**Background**

Canal authorities and water works have to clear silt and soft clay from canals and settling tanks. Draining them stops the supply, and divers are slow and at risk. They want a shore-controlled underwater robot that loosens the deposit and pumps it ashore, together with the station that powers and houses it.

**Goals**

- Deliver 70 m³/h of slurry through the customer's 40 m hose of 80 mm bore, to a pond 2 m above the water.
- Clear a lane at least 0.6 m wide and 50 mm deep in settled silt per pass, and break up soft clay.
- Keep lumps over 30 mm out of the hose.
- Work up to 40 m from the station, measured along its path, in up to 10 m of water.
- Travel at 1.5 km/h between jobs.
- Let the operator steer from the bank in murky water.

**Constraints**

- Supply: 380 V three-phase from a 63 A IEC 60309 socket. Installed power: 30 kW, not counting auxiliaries.
- The discharge hose ends in a DN80 cam coupling to EN 14420-7.
- Station, robot and everything between them travel as one unit, within 2.8 m long, 2.25 m deep and 2.2 m high, and 2.2 t with all fluids. A crane lifts it, and two people roll it across a yard.
- A stop control in the operator's hand, and one wherever someone can reach moving machinery on the station. Each must cut all drives.
- Volume: 40 sets a year, built to order.
- Works cost: 45,000 euros a set.
- The maker is a medium-sized builder of special machinery. It machines, cuts, forms, welds and paints in house. Regional suppliers offer castings, forgings, extrusions, mouldings, gears, springs, heat treatment, plating, hydraulics and electrical gear.

The designer's answer:

**What 70 m³/h and a 50 mm cut demand**

1. **Head.** 70 m³/h in an 80 mm bore runs at 3.9 m/s, a velocity head of 0.76 m. Forty metres of hose cost about ten of these (7.6 m) and the exit one more. With the 2 m rise and 0.5 m for the slurry's extra weight, that makes 11 m. I size the pump for 80 m³/h against 13 m.
2. **Feed.** A lane 0.69 m wide and 60 mm deep at 200 m/h gives 8.3 m³/h of bed, a tenth of the pumped flow.

**Pump in the water, power on the bank**

3. **The slurry pump rides on the crawler.** Ashore it would need 11 m of suction, and the atmosphere gives 10 m.
4. **The power stays ashore and travels as oil.** Motor, oil pump and oil weigh 230 + 28 + 158 = 416 kg, about as much as the crawler itself. Submersible electric motors would need a gearbox, seals and controller for each drive. The cost aim decides for one stock 30 kW motor and a 63 cm³ piston pump: 88 L/min at 16 MPa, or 23.5 kW.

**One box for robot, reel and machinery**

5. **The reel hangs above the parked crawler.** Beside it, its 795 mm width would stretch the 2.3 m station to 3.1 m. The price is headroom: the flanges reach down to 980 mm and the crawler's hose coupling up to 961 mm. The discharge hose therefore goes on outside.
6. **Three layers of tether.** One layer of 50 m on the 360 mm drum would be 2.9 m wide. Layers of 10, 9 and 10 turns hold 51 m. To save cost there is no level wind; 77 mm of free flange takes one stray 75 mm turn.
7. **Frame of 50 x 50 x 3 S235 tube, with two solid beams under the reel.** The reel and its drive weigh about 400 kg with the tether's oil, or 0.98 kN at each end of a beam. A 4.6 kN pull straight down on one beam adds 2.3 kN. Tube would then bear 3.28 kN x 0.68 m / 4.8 cm³ = 465 MPa at its drilled section, and S235 yields at 235. A 50 mm square bar of S355 has 13.5 cm³ there and bears 165 MPa, half its yield. The two bars add 47 kg. The frame under steep pulls is to be tested. Elsewhere, sleeves keep the bolts from crushing the tube.
8. **Hold-downs.** Even with their brakes on, the castors could slide under 4.6 kN, so an angle at each end is bolted or staked down for work.

**Moving on silt**

9. **Rubber tracks.** At an estimated 350 kg, two contact areas of 756 x 180 mm press with 12.6 kPa. Four wheels with 100 mm contact lengths would press with 48 kPa. Rollers and idlers run on greased bronze bushes behind lip seals.

**Loosening the bed without choking the pump**

10. **A transverse auger, 250 mm across.** A plain suction mouth would leave clay behind. Opposed flights feed the middle, and twelve knives break lumps. The head swings from -10 to +30 degrees; at -10 the flights reach 60 mm below the tracks.
11. **The rack sets the largest solid.** Its 36 holes of 20 x 20 mm lie behind the auger, whose knives sweep it. They have 2.7 times the suction pipe's area.
12. **A vortex impeller in a concentric chamber.** A close-fitting impeller would trap stones. Here 33 mm stays free outside the shroud's front edge. At 1600 rpm the vane tips run at 17.8 m/s; u²/g is 32 m, and I expect 40% of it, 13 m.

**What each drive needs and has**

| Drive | Needs | Has |
|---|---|---|
| Tracks | 0.6 kN on the ramp; about 1.2 kN cutting | 2 x 480 N m / 0.115 m = 8.4 kN; they slip first |
| Head lift | 125 kg x 9.81 x 0.46 m = 564 N m | 17.5 kN x 0.145 m = 2540 N m at the top, its weakest point |
| Auger | 40 kPa x 0.69 m x 0.042 m x 0.125 m = 145 N m | 330 N m |
| Impeller | 8.5 kW at 1600 rpm = 51 N m, at 35% efficiency | 77 N m |
| Reel | 250 kg of oil-filled tether at friction 0.5 = 1.2 kN | 780 N m / 0.2175 m = 3.6 kN on the lowest layer |

Reliefs cap the auger at 380 N m, which puts 6.3 kN in a 60 kN chain. Its spherical roller bearings run in oil behind paired lip seals on hardened sleeves.

**Lines and control**

13. **The tether** holds pressure, return and drain hoses, a cable and a 6 mm steel rope. The rope comes taut while the hoses still hang slack, so the couplings carry no pull. A rotary union with a slip ring feeds the reel.
14. **Sight and stop.** Camera, lamps and sonar guide the operator. Buttons on the control box and by the reel, and the handset's stop, open one safety relay. It drops the motor, reel, fan and tether supplies without the PLC.

**Making 40 sets a year**

Forty sets don't repay stamping dies or moulds.

- Frame: sawn tube and two sawn bars, drilled and welded, with vents in closed members.
- Plates, covers and tank: mostly laser-cut, bent or pressed where needed, welded or bolted. S355 goes where loads are high.
- Pump casing, impeller and idlers: sand cast with 2 degrees of draft. The pump castings are 42CrMo4, machined before hardening.
- Shafts, bushes and housings: turned; axles, pivot shaft and seal sleeves are also hardened and ground.
- Bought: motors, oil pump, valves, cylinder, chains, tracks, bearings, seals, hoses, castors, switchgear, straps and sling.

**Order of assembly**

1. Weld and paint the frame; fit castors and deck.
2. Set in the power unit, tank and control box, each built on the bench, and the cooler.
3. Lower in the reel before the roof closes the way.
4. Weld the chassis; fit forks, idlers, rollers and travel motors.
5. Lower the finished slurry pump through the body's open top.
6. Lay the auger into its head by the slots in the end plates, add housings from both ends, and hang the head on the chassis. Then fit the tracks, the lift cylinder and the lid.
7. Wind on the tether, stand the crawler on the deck, couple the two, strap the crawler down, and close roof and panels.

**Service**

- Track axles are greased from outside; track tension is set through windows in the outer plate.
- The tank has a manhole and a drain boss under its floor.
- The cables of the crawler's electronics pot have slack for lifting its lid.

**Check against the brief**

- 70 m³/h to the pond: to be tested. The estimate is 80 m³/h at 13 m, but pump, auger and creeping then take 67 + 18 + 3 = 88 L/min, all there is.
- Lane: met in size, 0.69 m by 60 mm; cutting silt and breaking soft clay are to be tested. Weak spot: end plates and chain case also sink into the uncut bed beside the lane. Firm clay needs shallower passes, with the chain side over cleared ground. The tracks, 820 mm across, also run partly on uncut bed.
- Lumps over 30 mm: met; a hole measures 24 mm across its rounded corners. Long thin sticks can pass.
- 40 m reach: met in length; about 47 m pays out, as two turns stay on the drum. The pull isn't shown: the grip that silt gives the tracks, for cutting with tether and full discharge hose in tow, has to be worked out from its shear strength. If it falls short, the crawler needs wider or longer tracks, as ballast adds little grip in soft silt.
- 10 m depth: missed as drawn, and to be tested once changed. It brings 0.1 MPa, twice what plain lip seals are normally rated for, and the oil-filled housings have no pressure compensation. They must be filled right up and joined to a rubber bladder that the water presses on, which takes more oil. Its volume, its place and its lines to the housings have to be worked out.
- 1.5 km/h: met, 2 km/h with auger and pump stopped.
- Steering in murky water: to be tested.
- Supply and power: met when running, with 57 A for the 30 kW motor and about 5 A for the rest, which leaves 1 A spare; the surge at starting is to be tested.
- Hose coupling: met, DN80 male part above the lid.
- Size: met; 2.48 m over the hold-downs, 2.0 m over the hanging hoses, 1.985 m over the ears.
- Mass: met on estimate, 1700 kg plus 158 kg of oil in the tank and about 45 kg in the tether; to be weighed.
- Lifting and rolling: four ears, to be proof-loaded. Castors are rated at 700 kg each and carry about 480 kg on level ground. Rolling is missed on an uneven yard, where two diagonal castors can take about 950 kg each; on a level one, rolling by two people is to be tested. It needs castors for 1100 kg each, half of the 2.2 t allowed; taller ones would steepen the ramps and need longer hold-downs. Whether any fit in the present 130 mm has to be worked out.
- Stops: provided at all three places, and they cut all drives; to be tested. Fed straight from the terminals, the cooler's guarded fan would run on, so it is fed through the reel contactor, which the safety relay drops; the oil then cools more slowly after a stop.
- 40 a year: met; no process needs a larger batch.
- Cost: not costed, so the 45,000 euros a set aren't shown; bought units, material and hours have to be priced before release. Served by one stock motor, no level wind and no stamping dies.

Other trade-offs: there is no pressure filter. Whether the 20 micron return filter keeps the oil clean enough for the proportional valves stays open; if their maker's cleanliness class asks for more, a filter must follow the oil pump. On the crane and the road, parking brakes alone could let the stowed crawler slide or tip, so four 5 kN ratchet straps run from its eyes to lugs on the frame. At 0.8 g its 350 kg push with 2.7 kN, which puts up to 3.6 kN in each of two straps. They come off before work. A dead crawler must be lifted out by its eyes, since its brakes lock the tracks. To spare a diver, a four-leg sling stays on them at work, tied clear of tracks and auger. From it a 50 m floating line, rated to lift 1 t, runs to the bank for the crane to take, one more to tend.

**Open points**

The model that follows doesn't show these changes yet.

- Needed before its release: bladder and castors.
- Loose gear, not drawn either: straps, sling and floating line.

design.py (build123d, millimetres) builds the pieces and their assembly, and ends with product, the parts list, where each made piece names the folder of its shop programs. Part 1 of 6:

FILE: design.py
"""Shore-controlled dredging crawler, parked in its hydraulic power station."""

from functools import cache
from itertools import combinations
from math import asin, ceil, cos, degrees, dist, pi, radians, sin, sqrt, tan

from build123d import *


X, Y, Z = Vector(1, 0, 0), Vector(0, 1, 0), Vector(0, 0, 1)
CUT = Mode.SUBTRACT
SIDES = (-1, 1)
CLEAR = {3: 3.4, 5: 5.5, 6: 6.6, 8: 9, 10: 11, 12: 13.5, 16: 17.5, 20: 20.5, 22: 22.5, 32: 32.5}  # clearance holes by thread
RIVET_D, RIVET_L, RIVET_HEAD = 9, 12, (13, 1.6)  # M6 rivet nuts carry the thread in thin walls
WELD_PLAY = 0.4
GASKET, GASKET_GAP = 2, 1.6  # NBR sheet, squeezed by a fifth

# ---- Station frame: welded from 50 x 50 x 3 tube, with two solid beams under the reel
LENGTH, DEPTH, BASE_Z, TOP_Z = 2300, 1650, 140, 1915
TUBE, TUBE_WALL, TUBE_R, VENT_D = 50, 3, 4, 8
HALF = TUBE / 2
CRUSH = {10: (20, 4), 12: (20, 3)}  # sleeves that keep a bolt from crushing the tube: diameter and wall, by thread
CRUSH_HOLE = {thread: d + 0.25 for thread, (d, _) in CRUSH.items()}
HANGER_X, DIVIDER_X = 360, 1255
DRIVE_BEAM_X, ROOF_RAIL_X = 85, 1475
LOW_Z, MID_Z, BEAM_Z, HIGH_Z = BASE_Z + HALF, 1020, 1345, TOP_Z - HALF
FRONT_Y, BACK_Y, LEFT_X, RIGHT_X = HALF, DEPTH - HALF, HALF, LENGTH - HALF
BAY_X0 = DIVIDER_X + HALF
BAY_WIDTH = LENGTH - TUBE - BAY_X0
BAY_X = BAY_X0 + BAY_WIDTH / 2
SPAN = DEPTH - 2 * TUBE
SPARE_PITCH = 80  # pairs of screws on the front, for a name plate and hose brackets
SPARE_HEADER_X, SPARE_MID_X = 1748, 2102
HEADER_HOLES_X, HEADER_HOLE_D = (680, 760, 860, 940), 8
BEARER_BOLT_X = 415
EAR = [(0, -55), (30, -55), (75, -10), (75, 12), (40, 70), (0, 70)]
EAR_T, EAR_EYE, EAR_EYE_D = 12, (28, 36), 24
TAB, TAB_T, EARTH_TAB_Y = 50, 8, 1200
CASTER_IN, CASTER_HOLES, CASTER_PLATE, CASTER_PLATE_T = 110, 76, 170, 10
CASTER_D, CASTER_TRAIL, CASTER_TOP_T = 100, 35, 4
CASTER_Z = BASE_Z - CASTER_PLATE_T
CASTER_ANGLES = (180, 90, 180, 0)
HOLD_DOWN, HOLD_DOWN_EYE = (140, 80, 6), (22, 52)  # an angle at each end, stowed foot up; for work it is turned over, and bolted or staked to the ground against the reel's pull
HOLD_DOWN_Y, HOLD_DOWN_PAD, HOLD_DOWN_HOLES = 320, (140, 40, 12), 90
STRAP_LUG, STRAP_LUG_EYE, STRAP_LUG_Z, STRAP_LUGS_Y = (60, 130, 10), (22, 42), 213, (160, 1300)  # on the low rails beside the deck, for the straps that hold the crawler on the crane and the road
DUCT, DUCT_X, DROP_X = (80, 35), (400, 1150), 1288  # a tray on the back header takes the reel's cables and the drain over the crawler's lane

# ---- Panels and roof
PANEL_T, PANEL_GAP, PANEL_SUNK = 2, 2, 4
LOWER_H, UPPER_H = MID_Z - HALF - BASE_Z - TUBE, TOP_Z - TUBE - MID_Z - HALF
LOWER_Z, UPPER_Z = MID_Z - HALF - LOWER_H / 2, MID_Z + HALF + UPPER_H / 2
COVER_W, COVER_H = HANGER_X - HALF - TUBE, TOP_Z - TUBE - BEAM_Z - HALF
HEX_R = 27
UPPER_ROWS, UPPER_PITCH, UPPER_FIRST = (9, 8, 9, 8, 3, 4, 3, 4), (100, 86), 329
LOWER_ROWS, LOWER_PITCH, LOWER_FIRST, LOWER_SHIFT = (7, 6) * 5 + (7,), (127.5, 62.7), 331, -21
SIDE_ROWS, SIDE_PITCH, SIDE_FIRST = (11, 10) * 3 + (11,), (127.5, 100), 300
WINDOW_X, GAUGE_Z, GAUGE_WINDOW_D, OVAL_Z, OVAL = 343, 1343, 68, 1137, (200, 115)
SLOT, SLOT_PITCH, SLOT_Z = (125, 20), 89, -31
ROOF_LIP, ROOF_GAP, ROOF_SCREWS_X = 16, 2, (150, 650, 1150, 1650, 2150)
WALL_STOP_AT = (110, 1500)  # a second stop button, by the reel
WALL_CLIPS = {"Pressure clip": (30, ((870, 790, 15), (790, 560, 25))), "Return clip": (34, ((1320, 790, 25), (1150, 550, 45)))}  # hose, then y, z and lean on the left wall
CLIP_T, CLIP_W, CLIP_EAR = 2.5, 20, 32  # DIN 3016

# ---- Deck
DECK_T, DECK_X, DECK_STEP_Y, DECK_NOTCH = 4, (150, 1200), 120, (200, 330)
DECK_Z = BASE_Z + 2 * TUBE + DECK_T
DECK_BOLTS_X, BOLT_RAIL_Y = (235, 535, 835, 1135), 85
CROSS_RAILS_Y, DECK_BEARER_Y = (425, 1025), (130, 1640)
TREAD, TREAD_AT, TREAD_SCREW_PITCH = (130, 1440, 3), (1133, 850), 660
TREAD_RIB, TREAD_RIBS, TREAD_RIB_PITCH = (22, 5, 1.5), (3, 32), (40, 44)  # embossed in a herringbone: long, wide and high; across and along
RAMP, RAMP_T, RAMP_TAPER, RAMPS_X = (200, 1400, 35), 4, (200, 18), (515, 735)  # two ramps, stowed under the deck
RAMP_TONGUE, RAMP_HOOK, RAMP_HOOK_PITCH, RAMP_SLOT_Y = 75, (40, 75), 130, 1580  # in use they hook into slots behind each track
RAMP_SCREWS_X = [x + s * RAMP_HOOK_PITCH / 2 for x in RAMPS_X for s in SIDES]

# ---- Reel
REEL_Y, PILLOW_H = DEPTH / 2, 70
REEL_Z = BEAM_Z + HALF + PILLOW_H
REEL_X = (HANGER_X + DIVIDER_X) / 2
DRUM_D, DRUM_L, DRUM_T = 360, 785, 3
DRUM_WINDOW, DRUM_WINDOW_Z, DRUM_TURN = (130, 50), 95, -60  # two windows to the hose ends: wide, degrees
FLANGE_D, FLANGE_T, DISC_IN = 920, 5, 80
DISC_HOLE_D, DISC_HOLES_PCD = 70, 220
ANCHOR_T, ANCHOR_W, ANCHOR_R, ANCHOR_EYE_D, ANCHOR_Z, ANCHOR_TURN = 8, 44, 150, 16, 200, 135  # takes the shackle of the tether's steel rope
TETHER_D, TURN_PITCH = 75, 78
LAYER_RISE = sqrt(TETHER_D**2 - (TURN_PITCH / 2) ** 2)
LAYERS_R = [(DRUM_D + TETHER_D) / 2 + k * LAYER_RISE for k in range(3)]  # 10, 9 and 10 turns hold 50 m; wound tight they end 77 under the rims and 92 under the roof
TURNS_SAG = (65, 70, 70, 75, 65, 70, 75, 65, 60, 70)  # with no pull on the tether, the top turns hang slack by so much
TIES = ((0, 27), (1, -33), (2, -46), (2, 22), (3, -1), (4, 51), (5, -7), (6, 7), (7, -25), (7, 39), (8, -3), (9, -26))  # turn, degrees below the front
JOURNAL_D, STUB_D, INSERT_W, PILLOW_HOLES, PILLOW_FOOT = 60, 80, 65, 184, (241, 25, 70)  # UCP212 pillow blocks
STUB_X, STUB_IN, OIL_STUB_IN = 232, 127.5, 185
PASSAGE_D, OIL_PASSAGES, CABLE_PASSAGE = 16, ((0, 16), (0, -16), (-16, 0)), (13, 0)  # pressure, return and drain
STAB_D, STAB_BORE, STAB_L, DOG_D, DOG_Z, DOGS = 19, 15, 14, 5.5, 14, (45, 225)  # the union's sealed spigots, and the screws that keep it on
STUB_PORT_Z, STUB_PORT_R, STUB_PORT_DEPTH, STUB_SEAT_D = 313, 35, 17, 44  # ISO 9974 M27 x 2
REEL_TEETH, REEL_LINKS, REEL_CHAIN_X, REEL_HUBS_L = (45, 15), 92, 305, (44, 40)
CHAIN_12B, CHAIN_16B = (19.05, 12.07, 11, 16, 22.7), (25.4, 15.88, 16, 21, 36.1)  # ISO 606: pitch, roller, tooth width, plate height, width over the pins
GUARD = [(25, -1), (-30, -1), (-30, -37), (-81, -37), (-81, 48)]  # a tray under the reel's chain, counted from the underside of the beam
GUARD_X, GUARD_Y, GUARD_TOP, GUARD_STEP_Y, GUARD_LOW = (-80, -40), (-655, 180), 280, -468, (62, -30)  # and a hood that stands in it
GUARD_SCREWS, GUARD_SLOTS = ((-400, 25), (160, 25)), (108, 80)
SHELF, SHELF_T, GEARBOX_X, GEARBOX_H, GEARBOX_HOLES = (325, 220), 10, 177, 103, (90, 130)
ELBOW_H, ELBOW_L, ELBOW_R, ELBOWS = 60, 75, 30, {"Hose elbow": 1, "Return elbow": -1}  # pressure and return, and their sides of the stub
UNION_L, UNION_PORT_R, SLIP_RING_Z = 182, 66, -162
UNION_PORTS = {"Main hose end": (-45, 270), "Return hose end": (-90, 315), "Drain hose end": (-130, 45)}  # pressure, return and drain: along and round the union
STRAP, STRAP_T, STRAP_HOLES, TORQUE_PIN, TORQUE_PIN_PLAY = (64, 145), 4, 36, (*CRUSH[10], 80), 1  # its fork floats on the pin, so the union follows the stub

# ---- Power unit, tank and controls
MOTOR_X, MOTOR_Y, MOUNT_H, MOTOR_H = 1680, 817, 40, 200  # IEC frame 200L, B35
MOTOR_Z = BASE_Z + TUBE + MOUNT_H + MOTOR_H
MOTOR_FEET_X, MOTOR_FEET_Y, MOTOR_FOOT_T, MOTOR_PCD, MOTOR_HOLE = 159, (133, 438), 25, 350, 19
BELL_L, SAE_B, SAE_B_FLANGE = 215, (101.6, 146), (176, 120, 18)
COOLER_X, COOLER_HOLES, COOLER_PORTS_Y = 2140, 100, (-190, -120, 170)  # in from the relief valve, in from the tether, out
TANK, TANK_T, TANK_Y, TANK_TOP_T, TANK_COVER_T = (730, 700, 430), 3, 730, 8, 5
TANK_FOOT, TANK_FEET_Y = (880, 50, 6), 300
TANK_Z = MID_Z + HALF + TANK_FOOT[2]
TANK_TOP_Z = TANK_Z + TANK[2] + TANK_TOP_T
BAFFLE_H, SUCTION_AT, SUCTION_PIPE, PIPE_THREAD = 300, (200, -230), (47.8, 3.2, 120), (19, 2.309)  # EN 10226 R 1 1/2: length engaged, pitch; half of the nipple stands above the floor
STRAINER, SUCTION_VALVE, SUCTION_TAIL, SUCTION_BORE, PIPE_HEX = (100, 150), (74, 96), (48, 54), 40, 55  # diameter and length of each
MANHOLE_AT, MANHOLE_D, MANHOLE_PCD, MANHOLE_COVER_D = (-140, 0), 250, 284, 316
FILTER_AT, FILTER_D, FILTER_HOLES, BREATHER_AT, LEVEL_AT = (210, 200), 100, 140, (210, -80), (300, -130)
DRAIN_COCK_AT, DRAIN_BOSS = (-140, 80), (40, 15)  # welded under the floor, so that the tank drains dry
CASE_DRAIN_AT, TETHER_DRAIN_AT = (-280, -260), (-280, 260)
OIL_LEVEL, TRIP_LEVEL, PROBE_L, SIGHT_GLASS_Y = 360, 330, 300, -60  # 180 L; the float stops the pump once 15 L are lost
CUFF_L, CUFF_GRIP, OIL_CUFF_D, SLURRY_CUFF_D, BAND_W = 36, 0.6, 60, 100, 20  # hose ends on plain spigots, and their clamps
BOARD_Y, BOARD_BEARER_Y, BOARD_W, BOARD_H, BOARD_T, BLOCK_HOLES = 92, 125, 890, 355, 3, 110
BOX, BOX_Y, BOX_T, BOX_BEARERS_Y = (940, 250, 800), 1310, 2, (1345, 1525)
BOX_Z = MID_Z + HALF
GEAR_PLATE, GEAR_PLATE_Z, GEAR_STUDS = (850, 570, 3), 425, [(x, s * 265) for s in SIDES for x in (-375, -135, 135, 375)]  # carries the switchgear, a nut's height off the back wall
DIN_RAILS = {"Breaker rail": (-392, 135, 270), "Inverter rail": (29, 135, 370), "DIN rail": (-392, -175, 710)}  # EN 60715 35 x 7.5: where it starts on the plate, and its length
RAIL_END, RAIL_SCREW_PITCH, END_CLAMP = 12, 150, (10, 50, 36)  # from the end to the first screw and clamp; the most between two screws
STARTER_AT, STARTER_HOLES, STARTER_BASE = (-46, 135), (120, 232), (246, 4)
GLANDS_X, GLAND_Y = (-300, -180, -60, 60, 180, 300), 125
HATCH, HATCH_AT, HATCH_RIM, BOX_GASKET_T = (870, 590), (0, 65), 30, 2.5  # foam, squeezed by a third
FRONT_PARTS = {"Stop button": (380, -325), "Start button": (300, -325), "Antenna": (220, -325)}  # on the fixed front, under the cover
INLET_AT, INLET_FLANGE, INLET_HOLES, INLET_CUTOUT = (-390, -325), (110, 106, 8), (85, 77), 70  # IEC 60309, 63 A
SWITCH_AT, SWITCH_HOLES, SWITCH_BODY, SWITCH_PLATE_T = (-240, -325), (48, 48), (64, 64, 70), 10
COVER_EARTH_AT, BOX_EARTH_AT, FRAME_EARTH_AT = (415, -20), (280, -320), (340, -320)  # studs in the cover, and inward and outward in the back of the box, seen from the cover
EARTH_WASHER_T, EARTH_LUG_T, EARTH_LUG_L, EARTH_BARREL_D, EARTH_BARREL_Z = 1.5, 1.5, 26, 9, 5
TRAY, TRAY_AT, TRAY_HOLES = (280, 76, 120, 50), (-100, -100), 200
SWITCHGEAR = {  # rail, (wide, high, deep), grams, what it is
    "Main breaker": ("Breaker rail", (108, 130, 100), 1200, "63 A three-pole breaker with 30 mA earth leakage trip"),
    "Phase monitor": ("Breaker rail", (23, 90, 100), 130, "phase sequence relay 380 V"),
    "Main contactor": ("Breaker rail", (85, 125, 130), 1600, "contactor 65 A AC-3, 24 V coil"),
    "Soft starter": (None, (145, 215, 190), 4500, "soft starter 30 kW 380 V with overload relay"),
    "Reel inverter": ("Inverter rail", (75, 145, 140), 1300, "inverter 1.5 kW 380 V with brake output and safe torque off"),
    "Reel contactor": ("Inverter rail", (45, 80, 95), 480, "contactor 9 A AC-3, 24 V coil"),
    "Fan starter": ("Inverter rail", (45, 90, 95), 400, "motor starter 1 A 380 V"),
    "Power terminals": ("Inverter rail", (140, 70, 55), 600, "fuse terminals 380 V 10 A with earth bar 16 mm2"),
    "Power supply": ("DIN rail", (85, 125, 130), 1500, "power supply 380 V to 24 V 20 A, adjustable to 28 V"),
    "PLC": ("DIN rail", (130, 100, 75), 500, "PLC 24 V, 14 in, 10 out, 2 analogue out, counter, RS-485"),
    "Safety relay": ("DIN rail", (45, 100, 115), 300, "two-channel safety relay 24 V with four safe contacts"),
    "Radio receiver": ("DIN rail", (100, 110, 60), 450, "radio control receiver with two stop contacts, and video sender 24 V"),
    "Signal terminals": ("DIN rail", (160, 55, 50), 350, "terminal blocks 4 mm2 with 10 A fuses"),
    "Tether relay": ("DIN rail", (45, 80, 95), 480, "contactor 20 A DC-1, 24 V coil"),
    "Valve amplifier": ("DIN rail", (45, 100, 115), 200, "two-channel proportional valve amplifier 24 V 2.5 A"),
}

# ---- Crawler. Its sizes count from the deck, under the middle of the sprockets' axis.
CRAWLER = Vector(650, 300, DECK_Z)
TRACK_X, TRACK_W, TRACK_PITCH, TRACK_LINKS, SPROCKET_TEETH = 320, 180, 72, 31, 10
AXLE_Z, CARCASS_R, RAIL_R = 150, 132, 110
WHEELBASE = (TRACK_LINKS - SPROCKET_TEETH) * TRACK_PITCH / 2
SPROCKET_T, TOOTH_R, TOOTH_BASE, TOOTH_TIP = 20, 130, 34, 14
DRIVE_PILOT, DRIVE_PCD, DRIVE_BOLTS, DRIVE_PORTS_Z, DRIVE_BACK = 140, 157, 6, (-45, -5), 215
DRIVE_DRAIN_X, DRIVE_DRAIN_RISE, DRIVE_DRAIN_SEAT = 228, 30, (22, 2)  # a case drain port to each side, so that one faces forward on either track
PLATE_T, INNER_T, BEAM_GAP, BEAM_TOP = 8, 12, 108, 190
INNER_X = TRACK_X - BEAM_GAP / 2
BEAM_NOSE = [(620, 58), (690, 112), (800, 112), (800, BEAM_TOP)]
BEAM_TAIL_Y, TENSION_Y, TENSION_T, TENSION_TRAVEL = 140, 541, 15, 40
BEAM_HUMP = [(665, BEAM_TOP), (635, 220), (490, 220), (460, BEAM_TOP)]
JACK_WINDOWS = (((475, 535), (108, 178)), ((556, 612), (108, 200)))  # room to swing a 24 mm spanner on the nuts each side of the tension wall
ROLLERS_Y, ROLLER_D, ROLLER_WAIST = (190, 370, 550), 80, (36, 68)
ROLLER_Z = AXLE_Z - RAIL_R + ROLLER_D / 2
AXLE_D, RUN_PLAY, END_PLAY, PIN_PLAY = 20, 0.1, 1, 0.5
AXLE_L, FLATS, FLATS_L, FLATS_PLAY = 130, 16, INNER_T + 0.5, 0.3  # two flats keep an axle from turning
BUSH_D, BUSH_L, BUSH_FLANGE, BUSH_GRIP, BUSH_SUNK = 25, 22, (38, 11), 0.05, 8
LIP_SEAL = (AXLE_D, 30, 7)  # DIN 3760, in the head of each bush, its lip outward so that grease can purge it
BUSH_SPAN = BEAM_GAP - 2 * (BUSH_FLANGE[1] + END_PLAY)
ROLLER_L = BUSH_SPAN + 2 * BUSH_SUNK
FORK_T, FORK_H, FORK_Y = 6, 56, 617
IDLER_L = BUSH_SPAN - 2 * (FORK_T + END_PLAY)
IDLER_RIM, IDLER_WEB, IDLER_HUB, IDLER_HOLES = (28, 14), 16, 48, (5, 60, 40)
CHASSIS_X, CHASSIS_Z, FLOOR_Z, FLOOR_T = 204, 90, 335, 5
DECK_TOP = FLOOR_Z + FLOOR_T
CROSS_Y, CROSS_Z, CROSS_HOLE = 215, (120, 210), (26, 172)
OUTRIGGERS_Y, OUTRIGGER_Z = (CROSS_Y, 470, 640), 100
BODY_Y, BODY_X, BEVEL_Z, BODY_TOP_X, BODY_Z = (130, 730), 410, 495, 342, 650
REAR_T, FRONT_T, SHELL_T, HATCH_X, LID_SCREW_X, LID_SCREWS_Y = 5, 6, 3, 300, 316, (170, 430, 690)
FRONT_BEAM, FRONT_BEAM_L = (60, 5, 8), 430  # takes the cylinder's thrust to the chassis: side, wall, corner
HOSE_SLOT, HOSE_SLOTS_AT = (100, 50), ((-130, 470), (150, 470))  # for the hoses of the head
REAR_OPENING = [(-50, 400), (20, 400), (20, 455), (58, 455), (58, 369), (122, 369), (122, 535), (-50, 535)]
DRAIN_AT, DRAIN_D, EYE_X, EYE_Z, REAR_SCREW_AT = (214, 369), 28, 370, 445, (-25, 352)
ANODE_D, ANODE_T, ANODE_SEAT, ANODES_AT = 80, 24, 10, ((-270, 410), (270, 410))  # in pairs, one each side of the front plate, on bare seats
UNIONS_X, UNION_Y = (-122, -58, 95, 154), 158
TAIL_ROOT, TAIL_WAY, TAIL_Z, TAIL_T = Vector(40, BODY_Y[0], 0), Vector(-0.6, -0.8, 0), 490, 5
TAIL_WEB = [(0, 350), (230, 385), (290, 370), (315, 330), (325, 330), (325, TAIL_Z), (110, TAIL_Z), (0, 450)]
CLAMP_ALONG, CLAMP_T, CLAMP_Z, CLAMP_OUT, CLAMP_GRIP = (140, 240), 20, (378, 474), (0, 26, 66, 90), 0.8  # two clamps of three layers
CLAMPS_ALONG, CLAMP_BOLTS_Z = (CLAMP_ALONG[0] + CLAMP_T / 2, CLAMP_ALONG[1] - CLAMP_T / 2), (408.5, 462)
CLAMP_BOLTS = [(x, z) for x in CLAMPS_ALONG for z in CLAMP_BOLTS_Z]
CLAMP_BORES = ((28, CLAMP_OUT[1], 432), (30, CLAMP_OUT[2], 432), (16, CLAMP_OUT[1], 392), (12, CLAMP_OUT[2], 392))  # hose, out from the web, height
JUNCTION, JUNCTION_AT, JUNCTION_HOLES, JUNCTION_GLANDS = (114, 50, 55), (-119, 518), 80, (-35, 35)
COUPLINGS = {  # from the tether's side to the crawler's, and diameter; counted from the station's origin
    "Pressure coupling": ((167, -130, 825), (273, -105, 674), 44),
    "Return coupling": ((178, -240, 752), (333, -280, 690), 44),
    "Drain coupling": ((178, 120, 702), (299, 120, 631), 30),
    "Tether plug": ((91, -140, 673), (132, -105, 640), 26),
}
TAILS, FERRULE_L = ("Pressure hose", "Return hose", "Drain hose", "Plug cable"), 12  # from each coupling to the clamp; how deep they sit in the couplings
TETHER_LINES, FERRULE_WALL = (28, 34, 22, 12), 4  # outside of the tether's DN19 pressure, DN25 return and DN16 drain hoses, and of its cable
LEAD = [(970, 800, 1012), (822, 620, 958), (695, 500, 945), (556, 420, 941), (401, 345, 933), (306, 285, 929), (210, 210, 923), (133, 100, 894)]  # the tether's way off the reel
BRIDLE, BRIDLE_D = [(-285, 35, 540), (-175, -100, 770), (0, -10, 702), (120, -50, 680)], 14  # its way from eye to eye
SHACKLE_AT, SHACKLE_R, SHACKLE_D = (0, -15, 704), 18, 10  # 1 t, on the middle of the bridle
ROPE_OUT = 2  # the steel rope leaves the sleeve at this point of the lead, 700 before its end, so the hoses hang slack behind it
LAMP_X, LAMP_Z, SONAR_AT = 250, 585, (265, 680)

# ---- Slurry pump, a vortex impeller in a concentric chamber; w runs forward from the casing's back face
PUMP_Y, PUMP_Z, PUMP_FEET, PUMP_SLOT = 478, 255, (176, 100), 68
MOTOR_WELL, PUMP_WELL = (92, 175), (176, 682)  # the platform's opening: half its width at each end, and where it ends
VOLUTE_R, VOLUTE_W, VOLUTE_WALL, VOLUTE_MID, VOLUTE_ROUND = 144, 76, 10, 68, 18
MOUTH_D, MOUTH_W, MOUTH_PCD, MOUTH_OD = 226, 132, 252, 280
OUTLET_X, OUTLET_H, OUTLET_D, OUTLET_FLANGE, OUTLET_HOLES = 100, 200, 70, (124, 110, 20), (96, 80)
DRAFT = 2
HOUSING_D, HOUSING_L, HOUSING_FLANGE_T, HOUSING_WAIST, HOUSING_PCD = 124, 146, 14, 72, 103
PUMP_MOTOR_D, PUMP_MOTOR_L, PUMP_MOTOR_CAP, PUMP_MOTOR_SHAFT = 120, 155, 56, (22.225, 41)  # SAE J744 B: shaft 22-1
PUMP_PORTS_AT, PUMP_DRAIN_W, TEE_H, TEE_ARM = (30, -125), -55, 22, 45
SPIGOT_D, SPIGOT_L, PILOT_L, SEAL = 80, 30, 9.5, (47, 20)
PILOT_RING, PILOT_RING_SEAT = (80, 2), (83.2, 2.7)  # an O-ring round each pilot, squeezed by a fifth
PUMP_MOTOR_RING, PUMP_MOTOR_RING_SEAT = (101, 2), (104.8, 2.7)
BEARING, BEARING_SPAN = (25, 52, 15), 40  # 6205
KEEPER_T, LOCK_WASHER_T, SEAL_GRIP = 4, 2.5, 0.08
SEAT_D, SEAT_L, PUMP_KEY, TAIL_KEY = 22, 32, (6, 6, 28), (6.35, 6.35, 28)
IMPELLER_D, IMPELLER_W, SHROUD_T, IMPELLER_HUB = 220, 34, 12, 50
VANES, VANE_R, VANE_T, VANE_H = 8, (38, 106), 10, 26  # radial, from and to
COVER_T, HOSE_PIPE = 10, (88.9, 4, 40)  # for a suction hose of 90 bore
RISER_PIPE, RISER_Z, DN80 = (88.9, 4), 580, (200, 160, 18, 20)  # EN 1092 DN80: outside, bolt circle, holes, thick
CAMLOCK_D, CAMLOCK_BORE, CAMLOCK_L, CAMLOCK_FLANGE_T, CAMLOCK_GROOVE = 91.5, 76, 115, 18, (28, 9)  # EN 14420-7 DN80 male part; groove: from the end, radius

# ---- Cutter head
PIVOT, AUGER_AT, LIFT_RANGE = (720, 140), (1180, 145), (-10, 30)
HEAD_X, HOOD_T, END_T, ARM_X, ARM_T, ARM_R, TORQUE_TUBE = 362, 4, 12, 140, 10, 38, (40, 22)
END_X = HEAD_X + END_T
HOOD = [(1070, 24), (1030, 80), (1030, 225), (1100, 295), (1290, 295), (1320, 265)]  # open in front and below, so the knives meet the bed first
HOOD_BACK, HOOD_TOP = HOOD[1][0] - HOOD_T / 2, HOOD[3][1] + HOOD_T / 2
END_PLATE = [(1334, 265), (1294, 305), (1096, 305), (1020, 230), (1020, 76), (1062, 16), (1090, 16), (1225, 40), (1285, 100), (1285, 215)]
INLET_Z, HOOD_INLET, AUGER_SLOT = 154, (260, 108), 48
SUCTION_BOX, SUCTION_LEAN = (64, 114), 30  # deep at its middle, high; its back leans to face the pump
KEEPER_PLATE, KEEPER_BACK, KEEPER_BOLTS = (100, 76, 12), 20, [(PIVOT[0] - 52, PIVOT[1] + s * 20) for s in SIDES]  # holds the pivot shaft in the chassis' slot
LUG_H, LUG_BASE, LUG_R, LUG_T, LUG_GAP, PIN_D = 55, 76, 24, 10, 32, 20
BASE_PIN, ROD_PIN = (BODY_Y[1] + LUG_H, 375), (AUGER_AT[0], HOOD_TOP + LUG_H)
YOKE_R, YOKE_L, ARM_BACK = 48, 306, [(1100, 393), (940, 260)]  # a pipe that takes the cylinder's thrust to both arms
YOKE_AT = (1252, HOOD_TOP + YOKE_R)
CYLINDER_CLOSED, STROKE = 288.5, 150
AUGER_D, AUGER_TUBE, AUGER_L, AUGER_JOURNAL = 250, (76.1, 5), 700, 45
FLIGHT_PITCH, FLIGHT_T, FLIGHT_START, FLIGHTS = 160, 4, 26, 4
KNIFE_R, KNIFE_T, KNIFE_BEVEL, KNIFE_LAND, KNIVES_X = 135, 8, 35, 1, (70, 120, 170, 220, 270, 320)
AUGER_BEARING, AUGER_RACE_D = (AUGER_JOURNAL, 85, 23), 77  # 22209: held at the driven end, free to slide at the other
NECK_SEAL, SEAL_SLEEVE_L, COLLAR = (55, 70, 8), 25, (76, 6)  # DIN 3760, two back to back in each housing, on a hardened sleeve
COLLAR_X = AUGER_L / 2 + COLLAR[1]
AUGER_BEARING_X = (COLLAR_X + SEAL_SLEEVE_L, COLLAR_X + SEAL_SLEEVE_L + AUGER_BEARING[2])
CARTRIDGE_D, CARTRIDGE_PCD, CARTRIDGE_SHOULDER, IDLE_HOUSING_L, BEARING_FLOAT = 144, 122, 77, 48, 2
NOSE_D, NOSE_X, SEALS_X, NOSE_GAP = 100, COLLAR_X + 3, COLLAR_X + 6, 0.5  # the nose shields the seals: sand has to pass the collar and this gap round the sleeve
NOSE_RING, NOSE_RING_SEAT, SLEEVE_RING, SLEEVE_RING_SEAT = (NOSE_D, 2), (103.2, 2.7), (AUGER_JOURNAL, 2), (48.2, 2.7)
RETAINER_T, IDLE_CAP_T, IDLE_FILLER_AT, STUB_WASHER, SUPPORT_RING = 6, 10, (0, 32), (55, CLEAR[12], 6), (55, AUGER_JOURNAL + 0.1, 3)
CASE_X = END_X + END_T
AUGER_TEETH, AUGER_LINKS, AUGER_CHAIN_X, AUGER_HUBS_D, AUGER_HUBS_L = (15, 12), 32, CASE_X + 51, (74, 68), (40, 42)
AUGER_HUB_X = (AUGER_BEARING_X[1] + SUPPORT_RING[2], AUGER_CHAIN_X + AUGER_HUBS_L[0])
SAE_A, ORBITAL_D, ORBITAL_FLANGE_T, ORBITAL_PORTS_Z = (82.55, 106.4), 86, 13, (-50, -86)
ORBITAL_SHAFT, ORBITAL_RING, ORBITAL_RING_SEAT = (32, 68), (82, 2), (85.8, 2.7)
MOTOR_PLATE = [(1082, 47), (1278, 47), (1278, 200), (1325, 265), (1278, 330), (1278, 473), (1082, 473), (1082, 280), (1035, 235), (1035, 90)]  # shuts the auger's slot, and is the back of the chain case
MOTOR_PLATE_BOLTS, CASE_FILLER_AT = ((1057, 110), (1057, 215), (1296, 265)), (1122, 325)
CASE, CASE_T, CASE_Z, CASE_RIM, CASE_RIM_R = (386, 156, 104), 3, 260, (426, 196), 20  # the chain runs in 3 L of biodegradable oil
CASE_SCREWS = [(85 * k, s * 89) for k in range(-2, 3) for s in SIDES] + [(s * 204, k * 45) for s in SIDES for k in SIDES]
TENSIONER, TENSIONER_HOLES, SHOE_R, SHOE_W = (60, 40, 70), 36, 60, 32
RACK, RACK_T, RACK_BOLTS = (370, 132), 10, (330, 80)  # behind the auger, whose knives sweep it
RACK_HOLES, RACK_HOLE, RACK_PITCH = (9, 4), 20, 29  # the pump passes 32 all round its impeller, and 34 in front of it

# ---- Valve box and electronics pot
PORT_PLATE, PORT_PLATE_AT, PORT_FEET = (300, 260, 30), (-220, 320), (-120, 0, 120)
WORK_PORTS_X, PUMP_PORT_X, MAIN_PORT_X, PORT_Y, PORT_GLAND = (-50, -12, 26, 102), 64, -95, 28, (0, 72)  # ISO 9974 M18 x 1.5, M22 x 1.5 and M27 x 2
BANK_SCREWS_X, VALVE_COVER, VALVE_COVER_T, VALVE_RIM, RIM_T = (-112, 7, 112), (256, 176, 112), 4, (296, 216), 6
VALVE_SCREWS = [(x, y) for x in (-139, -46, 46, 139) for y in (-99, 99)] + [(-139, 0), (139, 0)]
POT_AT, POT_D, POT_BORE, POT_H, POT_FLOOR, POT_PCD = (203, 330), 190, 160, 110, 16, 176
POT_LID_T, POT_SPIGOT, ORING = 12, 12, (155, 3)
PCB, PCB_R, PCB_HOLES, STANDOFF_H = (124, 92, 2), 3, (114, 82), 8


# ---- Geometry that several pieces share
def at(x, y, z, up=Z, side=None):
    """The place at x, y, z with a piece's z along up and its x along side."""
    return Plane((x, y, z), x_dir=side or (Y if abs(up.X) > 0.99 else X), z_dir=up).location


def aboard(x, y, z, up=Z, side=None):
    """The same, counted from the crawler's origin."""
    return Pos(CRAWLER) * at(x, y, z, up, side)


def axis_of(place):
    return Plane(place).z_dir


def ring(d, count, start=0):
    return [(d / 2 * cos(radians(start + 360 * k / count)), d / 2 * sin(radians(start + 360 * k / count))) for k in range(count)]


def corners(w, h):
    return [(a * w / 2, b * h / 2) for b in SIDES for a in SIDES]


def mirrored(points):
    return [*points, *[(-x, y) for x, y in reversed(points)]]


def outline(points, radius=0, mode=Mode.ADD):
    """Adds a polygon, its corners rounded, to the open sketch."""
    with BuildSketch() as shape:
        Polygon(*points, align=None)
        if radius:
            fillet(shape.vertices(), radius)
    add(shape.sketch, mode=mode)


def holes(d, places, mode=CUT):
    with Locations(*places):
        Circle(d / 2, mode=mode)


def vents(rows, pitch, first, shift=0):
    with Locations(*[(shift + (k - (count - 1) / 2) * pitch[0], first - row * pitch[1]) for row, count in enumerate(rows) for k in range(count)]):
        RegularPolygon(HEX_R, 6, mode=CUT)


def profile(points):
    """The half section (r, z) of a round piece."""
    with BuildSketch(Plane.XZ) as section:
        Polygon(*points, align=None)
    return section.sketch


def bent(points, t, plane, inner=1):
    """The section of sheet along a centre line, bent on an inner radius of so many thicknesses."""
    with BuildSketch(plane) as section:
        with BuildLine():
            FilletPolyline(*points, radius=(inner + 0.5) * t)
        trace(line_width=t)
    return section.sketch


def rod(d, z0, z1, places=((0, 0),), mode=Mode.ADD):
    with Locations(*[(x, y, (z0 + z1) / 2) for x, y in places]):
        Cylinder(d / 2, abs(z1 - z0), mode=mode)


def hexagon(across, z0, z1):
    with BuildSketch(Plane.XY.offset(z0)) as section:
        RegularPolygon(across / 2, 6, major_radius=False)
    extrude(section.sketch, z1 - z0)


def block(x, y, z, mode=Mode.ADD):
    with Locations((sum(x) / 2, sum(y) / 2, sum(z) / 2)):
        Box(abs(x[1] - x[0]), abs(y[1] - y[0]), abs(z[1] - z[0]), mode=mode)


def peg(d, start, way, length, mode=Mode.ADD):
    with Locations(at(*start, way)):
        Cylinder(d / 2, length, align=(Align.CENTER, Align.CENTER, Align.MIN), mode=mode)


def bore(d, start, way, depth):
    peg(d, start, way, depth, CUT)


def tapped(d, start, way, depth, pitch):
    """A blind thread at its major diameter, and the tap drill that runs on below it."""
    bore(d, start, way, depth)
    bore(round(d - pitch, 1), start, way, depth + 3 * pitch)


def keyway(key, shaft_d, z):
    """The seat of a round-ended key, on the +x side of a shaft."""
    with BuildSketch(Plane((shaft_d / 2 - 0.6 * key[1], 0, z), x_dir=Z, z_dir=X)) as seat:
        SlotOverall(key[2], key[0])
    extrude(seat.sketch, key[1], mode=CUT)


def key_top(key, shaft_d):
    return shaft_d / 2 + 0.4 * key[1]


def belt(teeth, links, pitch, step=0):
    """Centre distance of a chain or track, and each link's place with y pointing outward. A link lies behind the first wheel."""
    r1, r2 = (n * pitch / 2 / pi for n in teeth)
    span = (links * pitch - pi * (r1 + r2)) / 2
    for _ in range(8):
        lean = asin((r1 - r2) / span)
        span = (links * pitch - pi * (r1 + r2) - 2 * lean * (r1 - r2)) / 2 / cos(lean)
    wrap, run, places = r1 * (pi / 2 + lean), span * cos(lean), []
    for k in range(links):
        s = (k + step) * pitch
        s, side = (s, 1) if s <= links * pitch / 2 else (links * pitch - s, -1)
        angle = pi - s / r1 if s < wrap else pi / 2 - lean - max(s - wrap - run, 0) / r2
        along = min(max(s - wrap, 0), run)
        x, y = (span + r2 * cos(angle), r2 * sin(angle)) if along == run else (r1 * cos(angle) + along * cos(lean), r1 * sin(angle) - along * sin(lean))
        places.append(Location((x, side * y, 0), side * degrees(angle) - 90))
    return span, places


REEL_SPAN = belt(REEL_TEETH, REEL_LINKS, CHAIN_12B[0])[0]
GEARBOX_Z = BEAM_Z + HALF + SHELF_T + GEARBOX_H
GEARBOX_Y = REEL_Y - sqrt(REEL_SPAN**2 - (GEARBOX_Z - REEL_Z) ** 2)
TO_GEARBOX = Vector(0, GEARBOX_Y - REEL_Y, GEARBOX_Z - REEL_Z).normalized()
ORBITAL_AT = (AUGER_AT[0], AUGER_AT[1] + belt(AUGER_TEETH, AUGER_LINKS, CHAIN_16B[0])[0])
PIN_SPAN = dist(BASE_PIN, ROD_PIN)
TO_ROD = Vector(0, ROD_PIN[0] - BASE_PIN[0], ROD_PIN[1] - BASE_PIN[1]).normalized()
TAIL_OUT = Z.cross(-TAIL_WAY)  # square to the tail's web, on the side of the hoses
REEL_KEY, GEARBOX_KEY, AUGER_KEY, ORBITAL_KEY = (18, 11, 50), (10, 8, 40), (14, 9, 63), (10, 8, 45)  # DIN 6885
REEL_KEY_Z, AUGER_KEY_X = 54, sum(AUGER_HUB_X) / 2 - 0.5
WORK_PORTS = [(x, s * PORT_Y) for x in WORK_PORTS_X for s in SIDES]
MAIN_PORTS, FEED_PORTS = ([(x, s * PORT_Y) for s in SIDES] for x in (MAIN_PORT_X, PUMP_PORT_X))
TERMINALS = {"right lamp": (56, 0), "left lamp": (25, 40), "camera": (-25, 40), "valves": (-56, 0), "tether": (-25, -40), "sonar": (25, -40)}
POT_GLANDS = list(TERMINALS.values())  # the board lies half a turn round, so each cable has a loop of slack to its plug


# ---- Frame
def tube(length, across=(), upright=(), front=(), back=(), top=(), vent=True):
    """Frame tube along z. Holes are (place, diameter): right through it across x or upright along y, or in its front, back or top wall only."""
    with BuildPart() as part:
        with BuildSketch():
            RectangleRounded(TUBE, TUBE, TUBE_R)
            RectangleRounded(TUBE - 2 * TUBE_WALL, TUBE - 2 * TUBE_WALL, TUBE_R - TUBE_WALL, mode=CUT)
        extrude(amount=length)
        for group, way, depth in ((across, X, TUBE), (upright, -Y, TUBE), (front, X, HALF), (back, -X, HALF), (top, -Y, HALF)):
            for z, d in group:
                bore(d, Z * z - way * HALF, way, depth)
        if vent:  # lets the air out while the ends are welded shut
            bore(VENT_D, (0, -HALF, length / 2 - 60), Y, HALF)
    return part.part


def pair(middle, pitch, d):
    return [(middle + s * pitch / 2, d) for s in SIDES]


def make_corner_post():
    return tube(TOP_Z - BASE_Z, vent=False)


def make_service_post():
    return tube(TOP_Z - BASE_Z, top=pair(MID_Z - BASE_Z, SPARE_PITCH, RIVET_D), vent=False)


def make_divider_post():
    return tube(TOP_Z - BASE_Z - 2 * TUBE)


def make_hanger_post():
    return tube(COVER_H + TUBE, vent=False)


def make_base_rail():
    return tube(LENGTH - 2 * TUBE, top=[(DECK_BOLTS_X[-1] - TUBE, RIVET_D)])


def make_sill_rail():
    return tube(LENGTH - 2 * TUBE, across=[(x - TUBE, CRUSH_HOLE[10]) for x in DECK_BOLTS_X], back=[(x - TUBE, RIVET_D) for x in RAMP_SCREWS_X])


def make_header_rail():
    front = [*pair(SPARE_HEADER_X - TUBE, SPARE_PITCH, RIVET_D), *[(x - TUBE, HEADER_HOLE_D) for x in HEADER_HOLES_X]]
    return tube(LENGTH - 2 * TUBE, front=front, top=[(x - TUBE, RIVET_D) for x in ROOF_SCREWS_X])


def make_mid_rail():
    return tube(BAY_WIDTH, front=pair(SPARE_MID_X - BAY_X0, SPARE_PITCH, RIVET_D))


def make_short_rail():
    return tube(COVER_W)


def make_depth_rail():
    return tube(SPAN)


def make_reel_beam():
    """A solid bar, since the reel's pull would bend a tube."""
    with BuildPart() as part:
        block((-HALF, HALF), (-HALF, HALF), (0, SPAN))
        for z, d in pair(REEL_Y - TUBE, PILLOW_HOLES, CLEAR[16]):
            bore(d, (0, HALF, z), -Y, TUBE)
    return part.part


def make_drive_beam():
    return tube(SPAN, across=[(REEL_Y - TUBE, CRUSH_HOLE[10])])


def make_torque_pin():
    return pipe(*TORQUE_PIN)


def make_cable_tray():
    t, (w, h) = PANEL_T, DUCT
    with BuildPart() as part:
        extrude(bent([(0, t / 2), (t / 2 - w, t / 2), (t / 2 - w, h)], t, Plane.YZ), DUCT_X[1] - DUCT_X[0], dir=X)
    return part.part


def make_bolt_rail():
    return tube(DIVIDER_X - HALF - TUBE, upright=[(x - TUBE, CRUSH_HOLE[10]) for x in DECK_BOLTS_X])


def make_cross_rail():
    return tube(DIVIDER_X - HALF - TUBE)


def make_deck_bearer():
    return tube(DECK_BEARER_Y[1] - DECK_BEARER_Y[0], vent=False)


def make_motor_bearer():
    return tube(BAY_WIDTH, upright=[*pair(MOTOR_X - BAY_X0, 2 * MOTOR_FEET_X, CRUSH_HOLE[12]), *pair(COOLER_X - BAY_X0, COOLER_HOLES, CRUSH_HOLE[10])])


def make_bay_bearer():
    return tube(BAY_WIDTH, upright=pair(BAY_WIDTH / 2, 2 * BEARER_BOLT_X, CRUSH_HOLE[10]))


def make_small_sleeve():
    return pipe(*CRUSH[10], TUBE)


def make_medium_sleeve():
    return pipe(*CRUSH[12], TUBE)


def make_strap_lug():
    (w, h, t), (eye, up) = STRAP_LUG, STRAP_LUG_EYE
    with BuildPart() as part:
        with BuildSketch():
            RectangleRounded(w, h, 6)
            holes(eye, [(0, up)])
        extrude(amount=t)
    return part.part


def make_panel_tab():
    with BuildPart() as part:
        with BuildSketch():
            Rectangle(TAB, TAB)
            Circle(8 / 2, mode=CUT)
        extrude(amount=TAB_T)
    return part.part


def make_lifting_ear():
    with BuildPart() as part:
        with BuildSketch():
            outline(EAR, 8)
            holes(EAR_EYE_D, [EAR_EYE])
        extrude(amount=EAR_T / 2, both=True)
    return part.part


def make_caster_plate():
    with BuildPart() as part:
        with BuildSketch():
            with Locations((-20, -20)):
                RectangleRounded(CASTER_PLATE, CASTER_PLATE, 8)
            holes(8, corners(CASTER_HOLES, CASTER_HOLES))
        extrude(amount=CASTER_PLATE_T)
    return part.part


def make_hold_down_pad():
    with BuildPart() as part:
        with BuildSketch():
            RectangleRounded(*HOLD_DOWN_PAD[:2], 4)
            holes(12, ring(HOLD_DOWN_HOLES, 2))
        extrude(amount=HOLD_DOWN_PAD[2])
    return part.part


def make_hold_down():
    (w, foot, t), (eye, out) = HOLD_DOWN, HOLD_DOWN_EYE
    with BuildPart() as part:
        extrude(bent([(-HALF, t / 2), (LOW_Z - t / 2, t / 2), (LOW_Z - t / 2, foot)], t, Plane.YZ, 1.5), w / 2, both=True)
        rod(CLEAR[12], 0, t, ring(HOLD_DOWN_HOLES, 2), CUT)
        bore(eye, (0, LOW_Z, out), -Y, t)
    return part.part


def make_drive_shelf():
    with BuildPart() as part:
        with BuildSketch():
            with Locations(((DRIVE_BEAM_X + HANGER_X) / 2 - GEARBOX_X, 0)):
                RectangleRounded(SHELF[0] - 20, SHELF[1], 8)
            with Locations(*corners(*GEARBOX_HOLES)):
                SlotCenterToCenter(12, CLEAR[10], rotation=90, mode=CUT)  # to tension the chain
        extrude(amount=SHELF_T)
    return part.part


# ---- Panels, roof and deck
def panel_screws(w, h):
    return corners(w - TAB, h - TAB) + [(0, s * (h - TAB) / 2) for s in SIDES if w > BAY_WIDTH]


def blank(w, h):
    """Adds the sheet for an opening of w x h, with its screw holes, to the open sketch."""
    RectangleRounded(w - 2 * PANEL_GAP, h - 2 * PANEL_GAP, 4)
    holes(CLEAR[8], panel_screws(w, h))


def make_upper_panel():
    with BuildPart() as part:
        with BuildSketch():
            blank(BAY_WIDTH, UPPER_H)
            vents(UPPER_ROWS, UPPER_PITCH, UPPER_FIRST)
            holes(GAUGE_WINDOW_D, [(s * WINDOW_X, GAUGE_Z - UPPER_Z) for s in SIDES])
            with Locations(*[(s * WINDOW_X, OVAL_Z - UPPER_Z) for s in SIDES]):
                SlotOverall(*OVAL, mode=CUT)
        extrude(amount=PANEL_T)
    return part.part


def make_lower_panel():
    with BuildPart() as part:
        with BuildSketch():
            blank(BAY_WIDTH, LOWER_H)
            vents(LOWER_ROWS, LOWER_PITCH, LOWER_FIRST, LOWER_SHIFT)
        extrude(amount=PANEL_T)
    return part.part


def make_slotted_cover():
    with BuildPart() as part:
        with BuildSketch():
            blank(COVER_W, COVER_H)
            with Locations((0, SLOT_Z)), GridLocations(0, SLOT_PITCH, 1, 3):
                SlotOverall(*SLOT, rotation=-45, mode=CUT)
        extrude(amount=PANEL_T)
    return part.part


def on_wall(y, z, lean=0):
    """On the inner face of the left wall, with y pointing up a hose that leans so far."""
    return at(PANEL_SUNK, y, z, X) * Rot(0, 0, -lean)


CLIPS = {name: [on_wall(*place) for place in places] for name, (_, places) in WALL_CLIPS.items()}
CLIP_NUTS = [clip * Pos(CLIP_EAR, 0, CLIP_T) for clips in CLIPS.values() for clip in clips]


def end_panel(h, vented, hole=0, places=()):
    with BuildPart() as part:
        with BuildSketch():
            blank(SPAN, h)
            if vented:
                vents(SIDE_ROWS, SIDE_PITCH, SIDE_FIRST)
            else:
                holes(hole, places)
        extrude(amount=PANEL_T)
    return part.part


def make_low_wall():
    return end_panel(LOWER_H, False, CLEAR[6], [(DEPTH / 2 - p.position.Y, p.position.Z - LOWER_Z) for p in CLIP_NUTS])


def make_high_wall():
    return end_panel(UPPER_H, False, CLEAR[22], [(DEPTH / 2 - WALL_STOP_AT[0], WALL_STOP_AT[1] - UPPER_Z)])


def make_low_grille():
    return end_panel(LOWER_H, True)


def make_high_grille():
    return end_panel(UPPER_H, True)


def hose_clip(name):
    d = WALL_CLIPS[name][0]
    start = (0, -CLIP_W / 2, d / 2 + CLIP_T)
    with BuildPart() as part:
        peg(d + 2 * CLIP_T - 0.5, start, Y, CLIP_W)
        block((-5, CLIP_EAR + 10), (-CLIP_W / 2, CLIP_W / 2), (0, CLIP_T - 0.5))
        rod(16, 0, CLIP_T, [(CLIP_EAR, 0)])
        bore(d, start, Y, CLIP_W)
        rod(CLEAR[6], 0, CLIP_T, [(CLIP_EAR, 0)], CUT)
    return part.part


def make_roof():
    t = PANEL_T
    x, y = LENGTH / 2 + ROOF_GAP + t / 2, DEPTH / 2 + ROOF_GAP + t / 2
    with BuildPart() as part:
        extrude(bent(mirrored([(x, -ROOF_LIP), (x, t / 2)]), t, Plane.XZ), y - 2 * t, both=True)
        extrude(bent(mirrored([(y, -ROOF_LIP), (y, t / 2)]), t, Plane.YZ), LENGTH / 2 - EAR[2][0] - 3, both=True)
        rod(CLEAR[6], 0, t, [(x - LENGTH / 2, s * (DEPTH / 2 - HALF)) for x in ROOF_SCREWS_X for s in SIDES], CUT)
    return part.part


def make_deck():
    t, low = DECK_T, BASE_Z + TUBE
    line = [(BOLT_RAIL_Y - HALF, low + t / 2), (DECK_STEP_Y, low + t / 2), (DECK_STEP_Y, DECK_Z - t / 2), (DEPTH + t / 2, DECK_Z - t / 2), (DEPTH + t / 2, BASE_Z + 4)]
    with BuildPart() as part:
        extrude(bent(line, t, Plane.YZ.offset(DECK_X[0])), DECK_X[1] - DECK_X[0], dir=X)
        block((0, DECK_NOTCH[0]), (DECK_NOTCH[1], DEPTH + t), (0, DECK_Z), CUT)  # the way down for the supply hoses
        rod(CLEAR[10], low, low + t, [(x, BOLT_RAIL_Y) for x in DECK_BOLTS_X], CUT)
        for x in DECK_BOLTS_X:
            bore(CLEAR[10], (x, DEPTH, LOW_Z), Y, t)
        rod(CLEAR[6], DECK_Z - t, DECK_Z, [(TREAD_AT[0], TREAD_AT[1] + k * TREAD_SCREW_PITCH) for k in (-1, 0, 1)], CUT)
        for x in RAMPS_X:
            block((x - RAMP[0] / 2 - 3, x + RAMP[0] / 2 + 3), (DEPTH, DEPTH + t), (low - 1, low + RAMP[2] + 2), CUT)
        for x in RAMP_SCREWS_X:
            bore(RIVET_D, (x, DEPTH, LOW_Z), Y, t)
        for x in (CRAWLER.X + s * TRACK_X + k * RAMP_HOOK_PITCH / 2 for s in SIDES for k in SIDES):
            block((x - RAMP_HOOK[0] / 2 - 2, x + RAMP_HOOK[0] / 2 + 2), (RAMP_SLOT_Y - 5, RAMP_SLOT_Y + 5), (DECK_Z - t, DECK_Z), CUT)
    return part.part

def make_ramp():
    """A channel, open below, from the inner face of its two hooks toward -y."""
    t, (w, length, h), (hook_w, hook_l) = RAMP_T, RAMP, RAMP_HOOK
    end = -RAMP_TONGUE - length
    with BuildPart() as part:
        extrude(bent(mirrored([(w / 2 - t / 2, 0), (w / 2 - t / 2, h - t / 2)]), t, Plane.XZ.offset(RAMP_TONGUE)), length, dir=-Y)
        block((-(RAMP_HOOK_PITCH + hook_w) / 2, (RAMP_HOOK_PITCH + hook_w) / 2), (-RAMP_TONGUE, -4 * t), (h - t, h))
        for s in SIDES:
            x = s * RAMP_HOOK_PITCH / 2
            extrude(bent([(-4 * t, h - t / 2), (t / 2, h - t / 2), (t / 2, h - hook_l)], t, Plane.YZ.offset(x)), hook_w / 2, both=True)
            bore(CLEAR[6], (x, 0, -HALF), Y, t)
        with BuildSketch(Plane.YZ):
            outline([(end, 0), (end + RAMP_TAPER[0], 0), (end, h - RAMP_TAPER[1])])
        extrude(amount=w, both=True, mode=CUT)
    return part.part


def tread_ribs():
    """The middle and the angle of each rib."""
    (columns, rows), (dx, dy) = TREAD_RIBS, TREAD_RIB_PITCH
    return [((i - (columns - 1) / 2) * dx, (k - (rows - 1) / 2) * dy, 45 * SIDES[(i + k) % 2]) for i in range(columns) for k in range(rows)]


def make_tread_plate():
    length, width, h = TREAD_RIB
    with BuildPart() as rib:
        with BuildSketch():
            Rectangle(length + 2 * h, width + 2 * h)
        extrude(amount=h, taper=45)
    with BuildPart() as part:
        with BuildSketch():
            Rectangle(*TREAD[:2])
            holes(CLEAR[6], [(0, k * TREAD_SCREW_PITCH) for k in (-1, 0, 1)])
        extrude(amount=TREAD[2])
        for z, mode in ((TREAD[2], Mode.ADD), (0, CUT)):
            with Locations(*[Location((x, y, z), angle) for x, y, angle in tread_ribs()]):
                add(rib.part, mode=mode)
    return part.part


def make_caster_top():
    with BuildPart() as part:
        with BuildSketch():
            RectangleRounded(CASTER_HOLES + 24, CASTER_HOLES + 24, 10)
            holes(CLEAR[8], corners(CASTER_HOLES, CASTER_HOLES))
        extrude(amount=-CASTER_TOP_T)
        rod(68, -12, 0)
        rod(24, -20, 0)
    return part.part


def make_caster_fork():
    axle = CASTER_D / 2 - CASTER_Z
    with BuildPart() as part:
        with BuildSketch(Plane.XZ):
            outline([(-32, -14), (40, -14), (CASTER_TRAIL + 15, axle - 14), (CASTER_TRAIL - 15, axle - 14)], 6)
        extrude(amount=25, both=True)
        block((-50, 80), (-20.5, 20.5), (-120, -22), CUT)
        rod(68, -22, -12)
        block((30, 110), (-18, 18), (-22, -17))  # brake pedal
        rod(24.1, -20.1, -12, mode=CUT)
        peg(16, (CASTER_TRAIL, -29, axle), Y, 58)
    return part.part


def make_caster_wheel():
    with BuildPart() as part:
        Cylinder(CASTER_D / 2, 40)
        fillet(part.edges().filter_by(GeomType.CIRCLE), 6)
        Hole(16.1 / 2)
    return part.part


# ---- Reel
def make_reel_drum():
    with BuildPart() as part:
        with BuildSketch():
            Circle(DRUM_D / 2)
            Circle(DRUM_D / 2 - DRUM_T, mode=CUT)
        extrude(amount=DRUM_L)
        half = tan(radians(DRUM_WINDOW[1] / 2))
        with BuildSketch(Plane.XY.offset(DRUM_WINDOW_Z)), PolarLocations(0, 2):
            outline(mirrored([(r * half, r) for r in (DRUM_D / 4, DRUM_D)]))
        extrude(amount=DRUM_WINDOW[0], mode=CUT)
    return part.part


def make_reel_flange():
    with BuildPart() as part:
        with BuildSketch():
            Circle(FLANGE_D / 2)
            Circle((STUB_D + WELD_PLAY) / 2, mode=CUT)
        extrude(amount=FLANGE_T)
    return part.part


def make_drum_disc():
    with BuildPart() as part:
        with BuildSketch():
            Circle((DRUM_D - WELD_PLAY) / 2 - DRUM_T)
            Circle((STUB_D + WELD_PLAY) / 2, mode=CUT)
            holes(DISC_HOLE_D, ring(DISC_HOLES_PCD, 6))
        extrude(amount=FLANGE_T)
    return part.part


def make_rope_anchor():
    with BuildPart() as part:
        with BuildSketch():
            with Locations((ANCHOR_R + ANCHOR_W / 2, 0)):
                SlotCenterToCenter(ANCHOR_W, ANCHOR_W)
            Circle(DRUM_D / 2 - DRUM_T, mode=Mode.INTERSECT)
            holes(ANCHOR_EYE_D, [(ANCHOR_R, 0)])
        extrude(amount=ANCHOR_T / 2, both=True)
    return part.part


def stub_profile(journal, inner):
    """A reel stub from its outer end: the bearing journal, then the part that is welded in."""
    r, end = (JOURNAL_D - 0.03) / 2, journal + inner
    return [(0, 0), (r - 1, 0), (r, 1), (r, journal), (STUB_D / 2, journal), (STUB_D / 2, end - 1), (STUB_D / 2 - 1, end), (0, end)]


OIL_STUB, REEL_JOURNAL = stub_profile(HANGER_X + INSERT_W / 2 - STUB_X, OIL_STUB_IN), stub_profile(INSERT_W + 5, STUB_IN)
OIL_STUB_L, DOG_WAYS = OIL_STUB[-1][1], [Vector(cos(radians(a)), sin(radians(a)), 0) for a in DOGS]


def make_oil_stub():
    with BuildPart() as part:
        revolve(profile(OIL_STUB), Axis.Z)
        rod(PASSAGE_D, 0, OIL_STUB_L, [*OIL_PASSAGES, CABLE_PASSAGE], CUT)
        rod(STAB_D, 0, STAB_L + 4, OIL_PASSAGES, CUT)
        with Locations(*[(x, y, STAB_L + 4) for x, y in OIL_PASSAGES]):
            Cone(STAB_D / 2, 0, 0.29 * STAB_D, align=(Align.CENTER, Align.CENTER, Align.MIN), mode=CUT)
        for x, y in OIL_PASSAGES:
            tapped(18, (x, y, OIL_STUB_L), -Z, 15, 1.5)
        for s in SIDES:  # pressure and return leave sideways; their passages are plugged at the end
            bore(STUB_SEAT_D, (0, s * STUB_PORT_R, STUB_PORT_Z), Y * s, 10)
            tapped(27, (0, s * STUB_PORT_R, STUB_PORT_Z), -Y * s, STUB_PORT_DEPTH, 2)
        for way in DOG_WAYS:
            bore(DOG_D, way * JOURNAL_D / 2 + Z * DOG_Z, -way, 5)
        keyway(REEL_KEY, JOURNAL_D, REEL_KEY_Z)
    return part.part


def make_chain_guard():
    with BuildPart() as part:
        extrude(bent(GUARD, PANEL_T, Plane.XZ.offset(-GUARD_Y[0])), GUARD_Y[1] - GUARD_Y[0], dir=Y)
        rod(CLEAR[16], -PANEL_T, 0, ring(PILLOW_HOLES, 2, 90), CUT)
        for y, z in GUARD_SCREWS:
            bore(CLEAR[6], (GUARD_X[0], y, z), -X, PANEL_T)
    return part.part


def guard_side(inset, slots):
    """Adds a side of the hood to the open sketch, with slots from below for the hubs."""
    front, back, (high, low) = GUARD_Y[0] + inset, GUARD_Y[1] - inset, GUARD_LOW
    outline([(front, high), (GUARD_STEP_Y, high), (GUARD_STEP_Y, low), (back, low), (back, GUARD_TOP - inset), (front, GUARD_TOP - inset)])
    for width, (y, z) in zip(slots, ((REEL_Y, REEL_Z), (GEARBOX_Y, GEARBOX_Z))):
        with Locations((y - REEL_Y, z - BEAM_Z + HALF - 100)):
            SlotCenterToCenter(200, width, rotation=90, mode=CUT)


def make_guard_hood():
    t, x = PANEL_T, GUARD_X[0] + PANEL_T / 2
    with BuildPart() as part:
        with BuildSketch(Plane.YZ.offset(GUARD_X[0])):
            guard_side(2 * t, GUARD_SLOTS)
            holes(RIVET_D, GUARD_SCREWS)
        extrude(amount=t)
        top = [(x, GUARD_TOP - 3 * t), (x, GUARD_TOP - t / 2), (GUARD_X[1], GUARD_TOP - t / 2)]
        extrude(bent(top, t, Plane.XZ.offset(-GUARD_Y[0] - 3 * t)), GUARD_Y[1] - GUARD_Y[0] - 6 * t, dir=Y)
        for s, y, low in zip(SIDES, GUARD_Y, GUARD_LOW):
            end = [(x, y - 3 * s * t), (x, y - s * t / 2), (GUARD_X[1], y - s * t / 2)]
            extrude(bent(end, t, Plane.XY.offset(low)), GUARD_TOP - 3 * t - low, dir=Z)
    return part.part


def make_guard_plate():
    with BuildPart() as part:
        with BuildSketch():
            guard_side(0, GUARD_SLOTS[:1])
        extrude(amount=PANEL_T)
    return part.part


def make_reel_journal():
    with BuildPart() as part:
        revolve(profile(REEL_JOURNAL), Axis.Z)
    return part.part


def make_torque_strap():
    arm = REEL_Z - BEAM_Z
    with BuildPart() as part:
        with BuildSketch():
            RectangleRounded(*STRAP, 8)
            holes(CLEAR[10], [(s * STRAP_HOLES / 2, arm / 2) for s in SIDES])
            with Locations((0, 5 - arm)):
                SlotCenterToCenter(arm, TORQUE_PIN[0] + TORQUE_PIN_PLAY, rotation=90, mode=CUT)
        extrude(amount=STRAP_T)
    return part.part


def turn_z(turn):
    return (turn - (len(TURNS_SAG) - 1) / 2) * TURN_PITCH
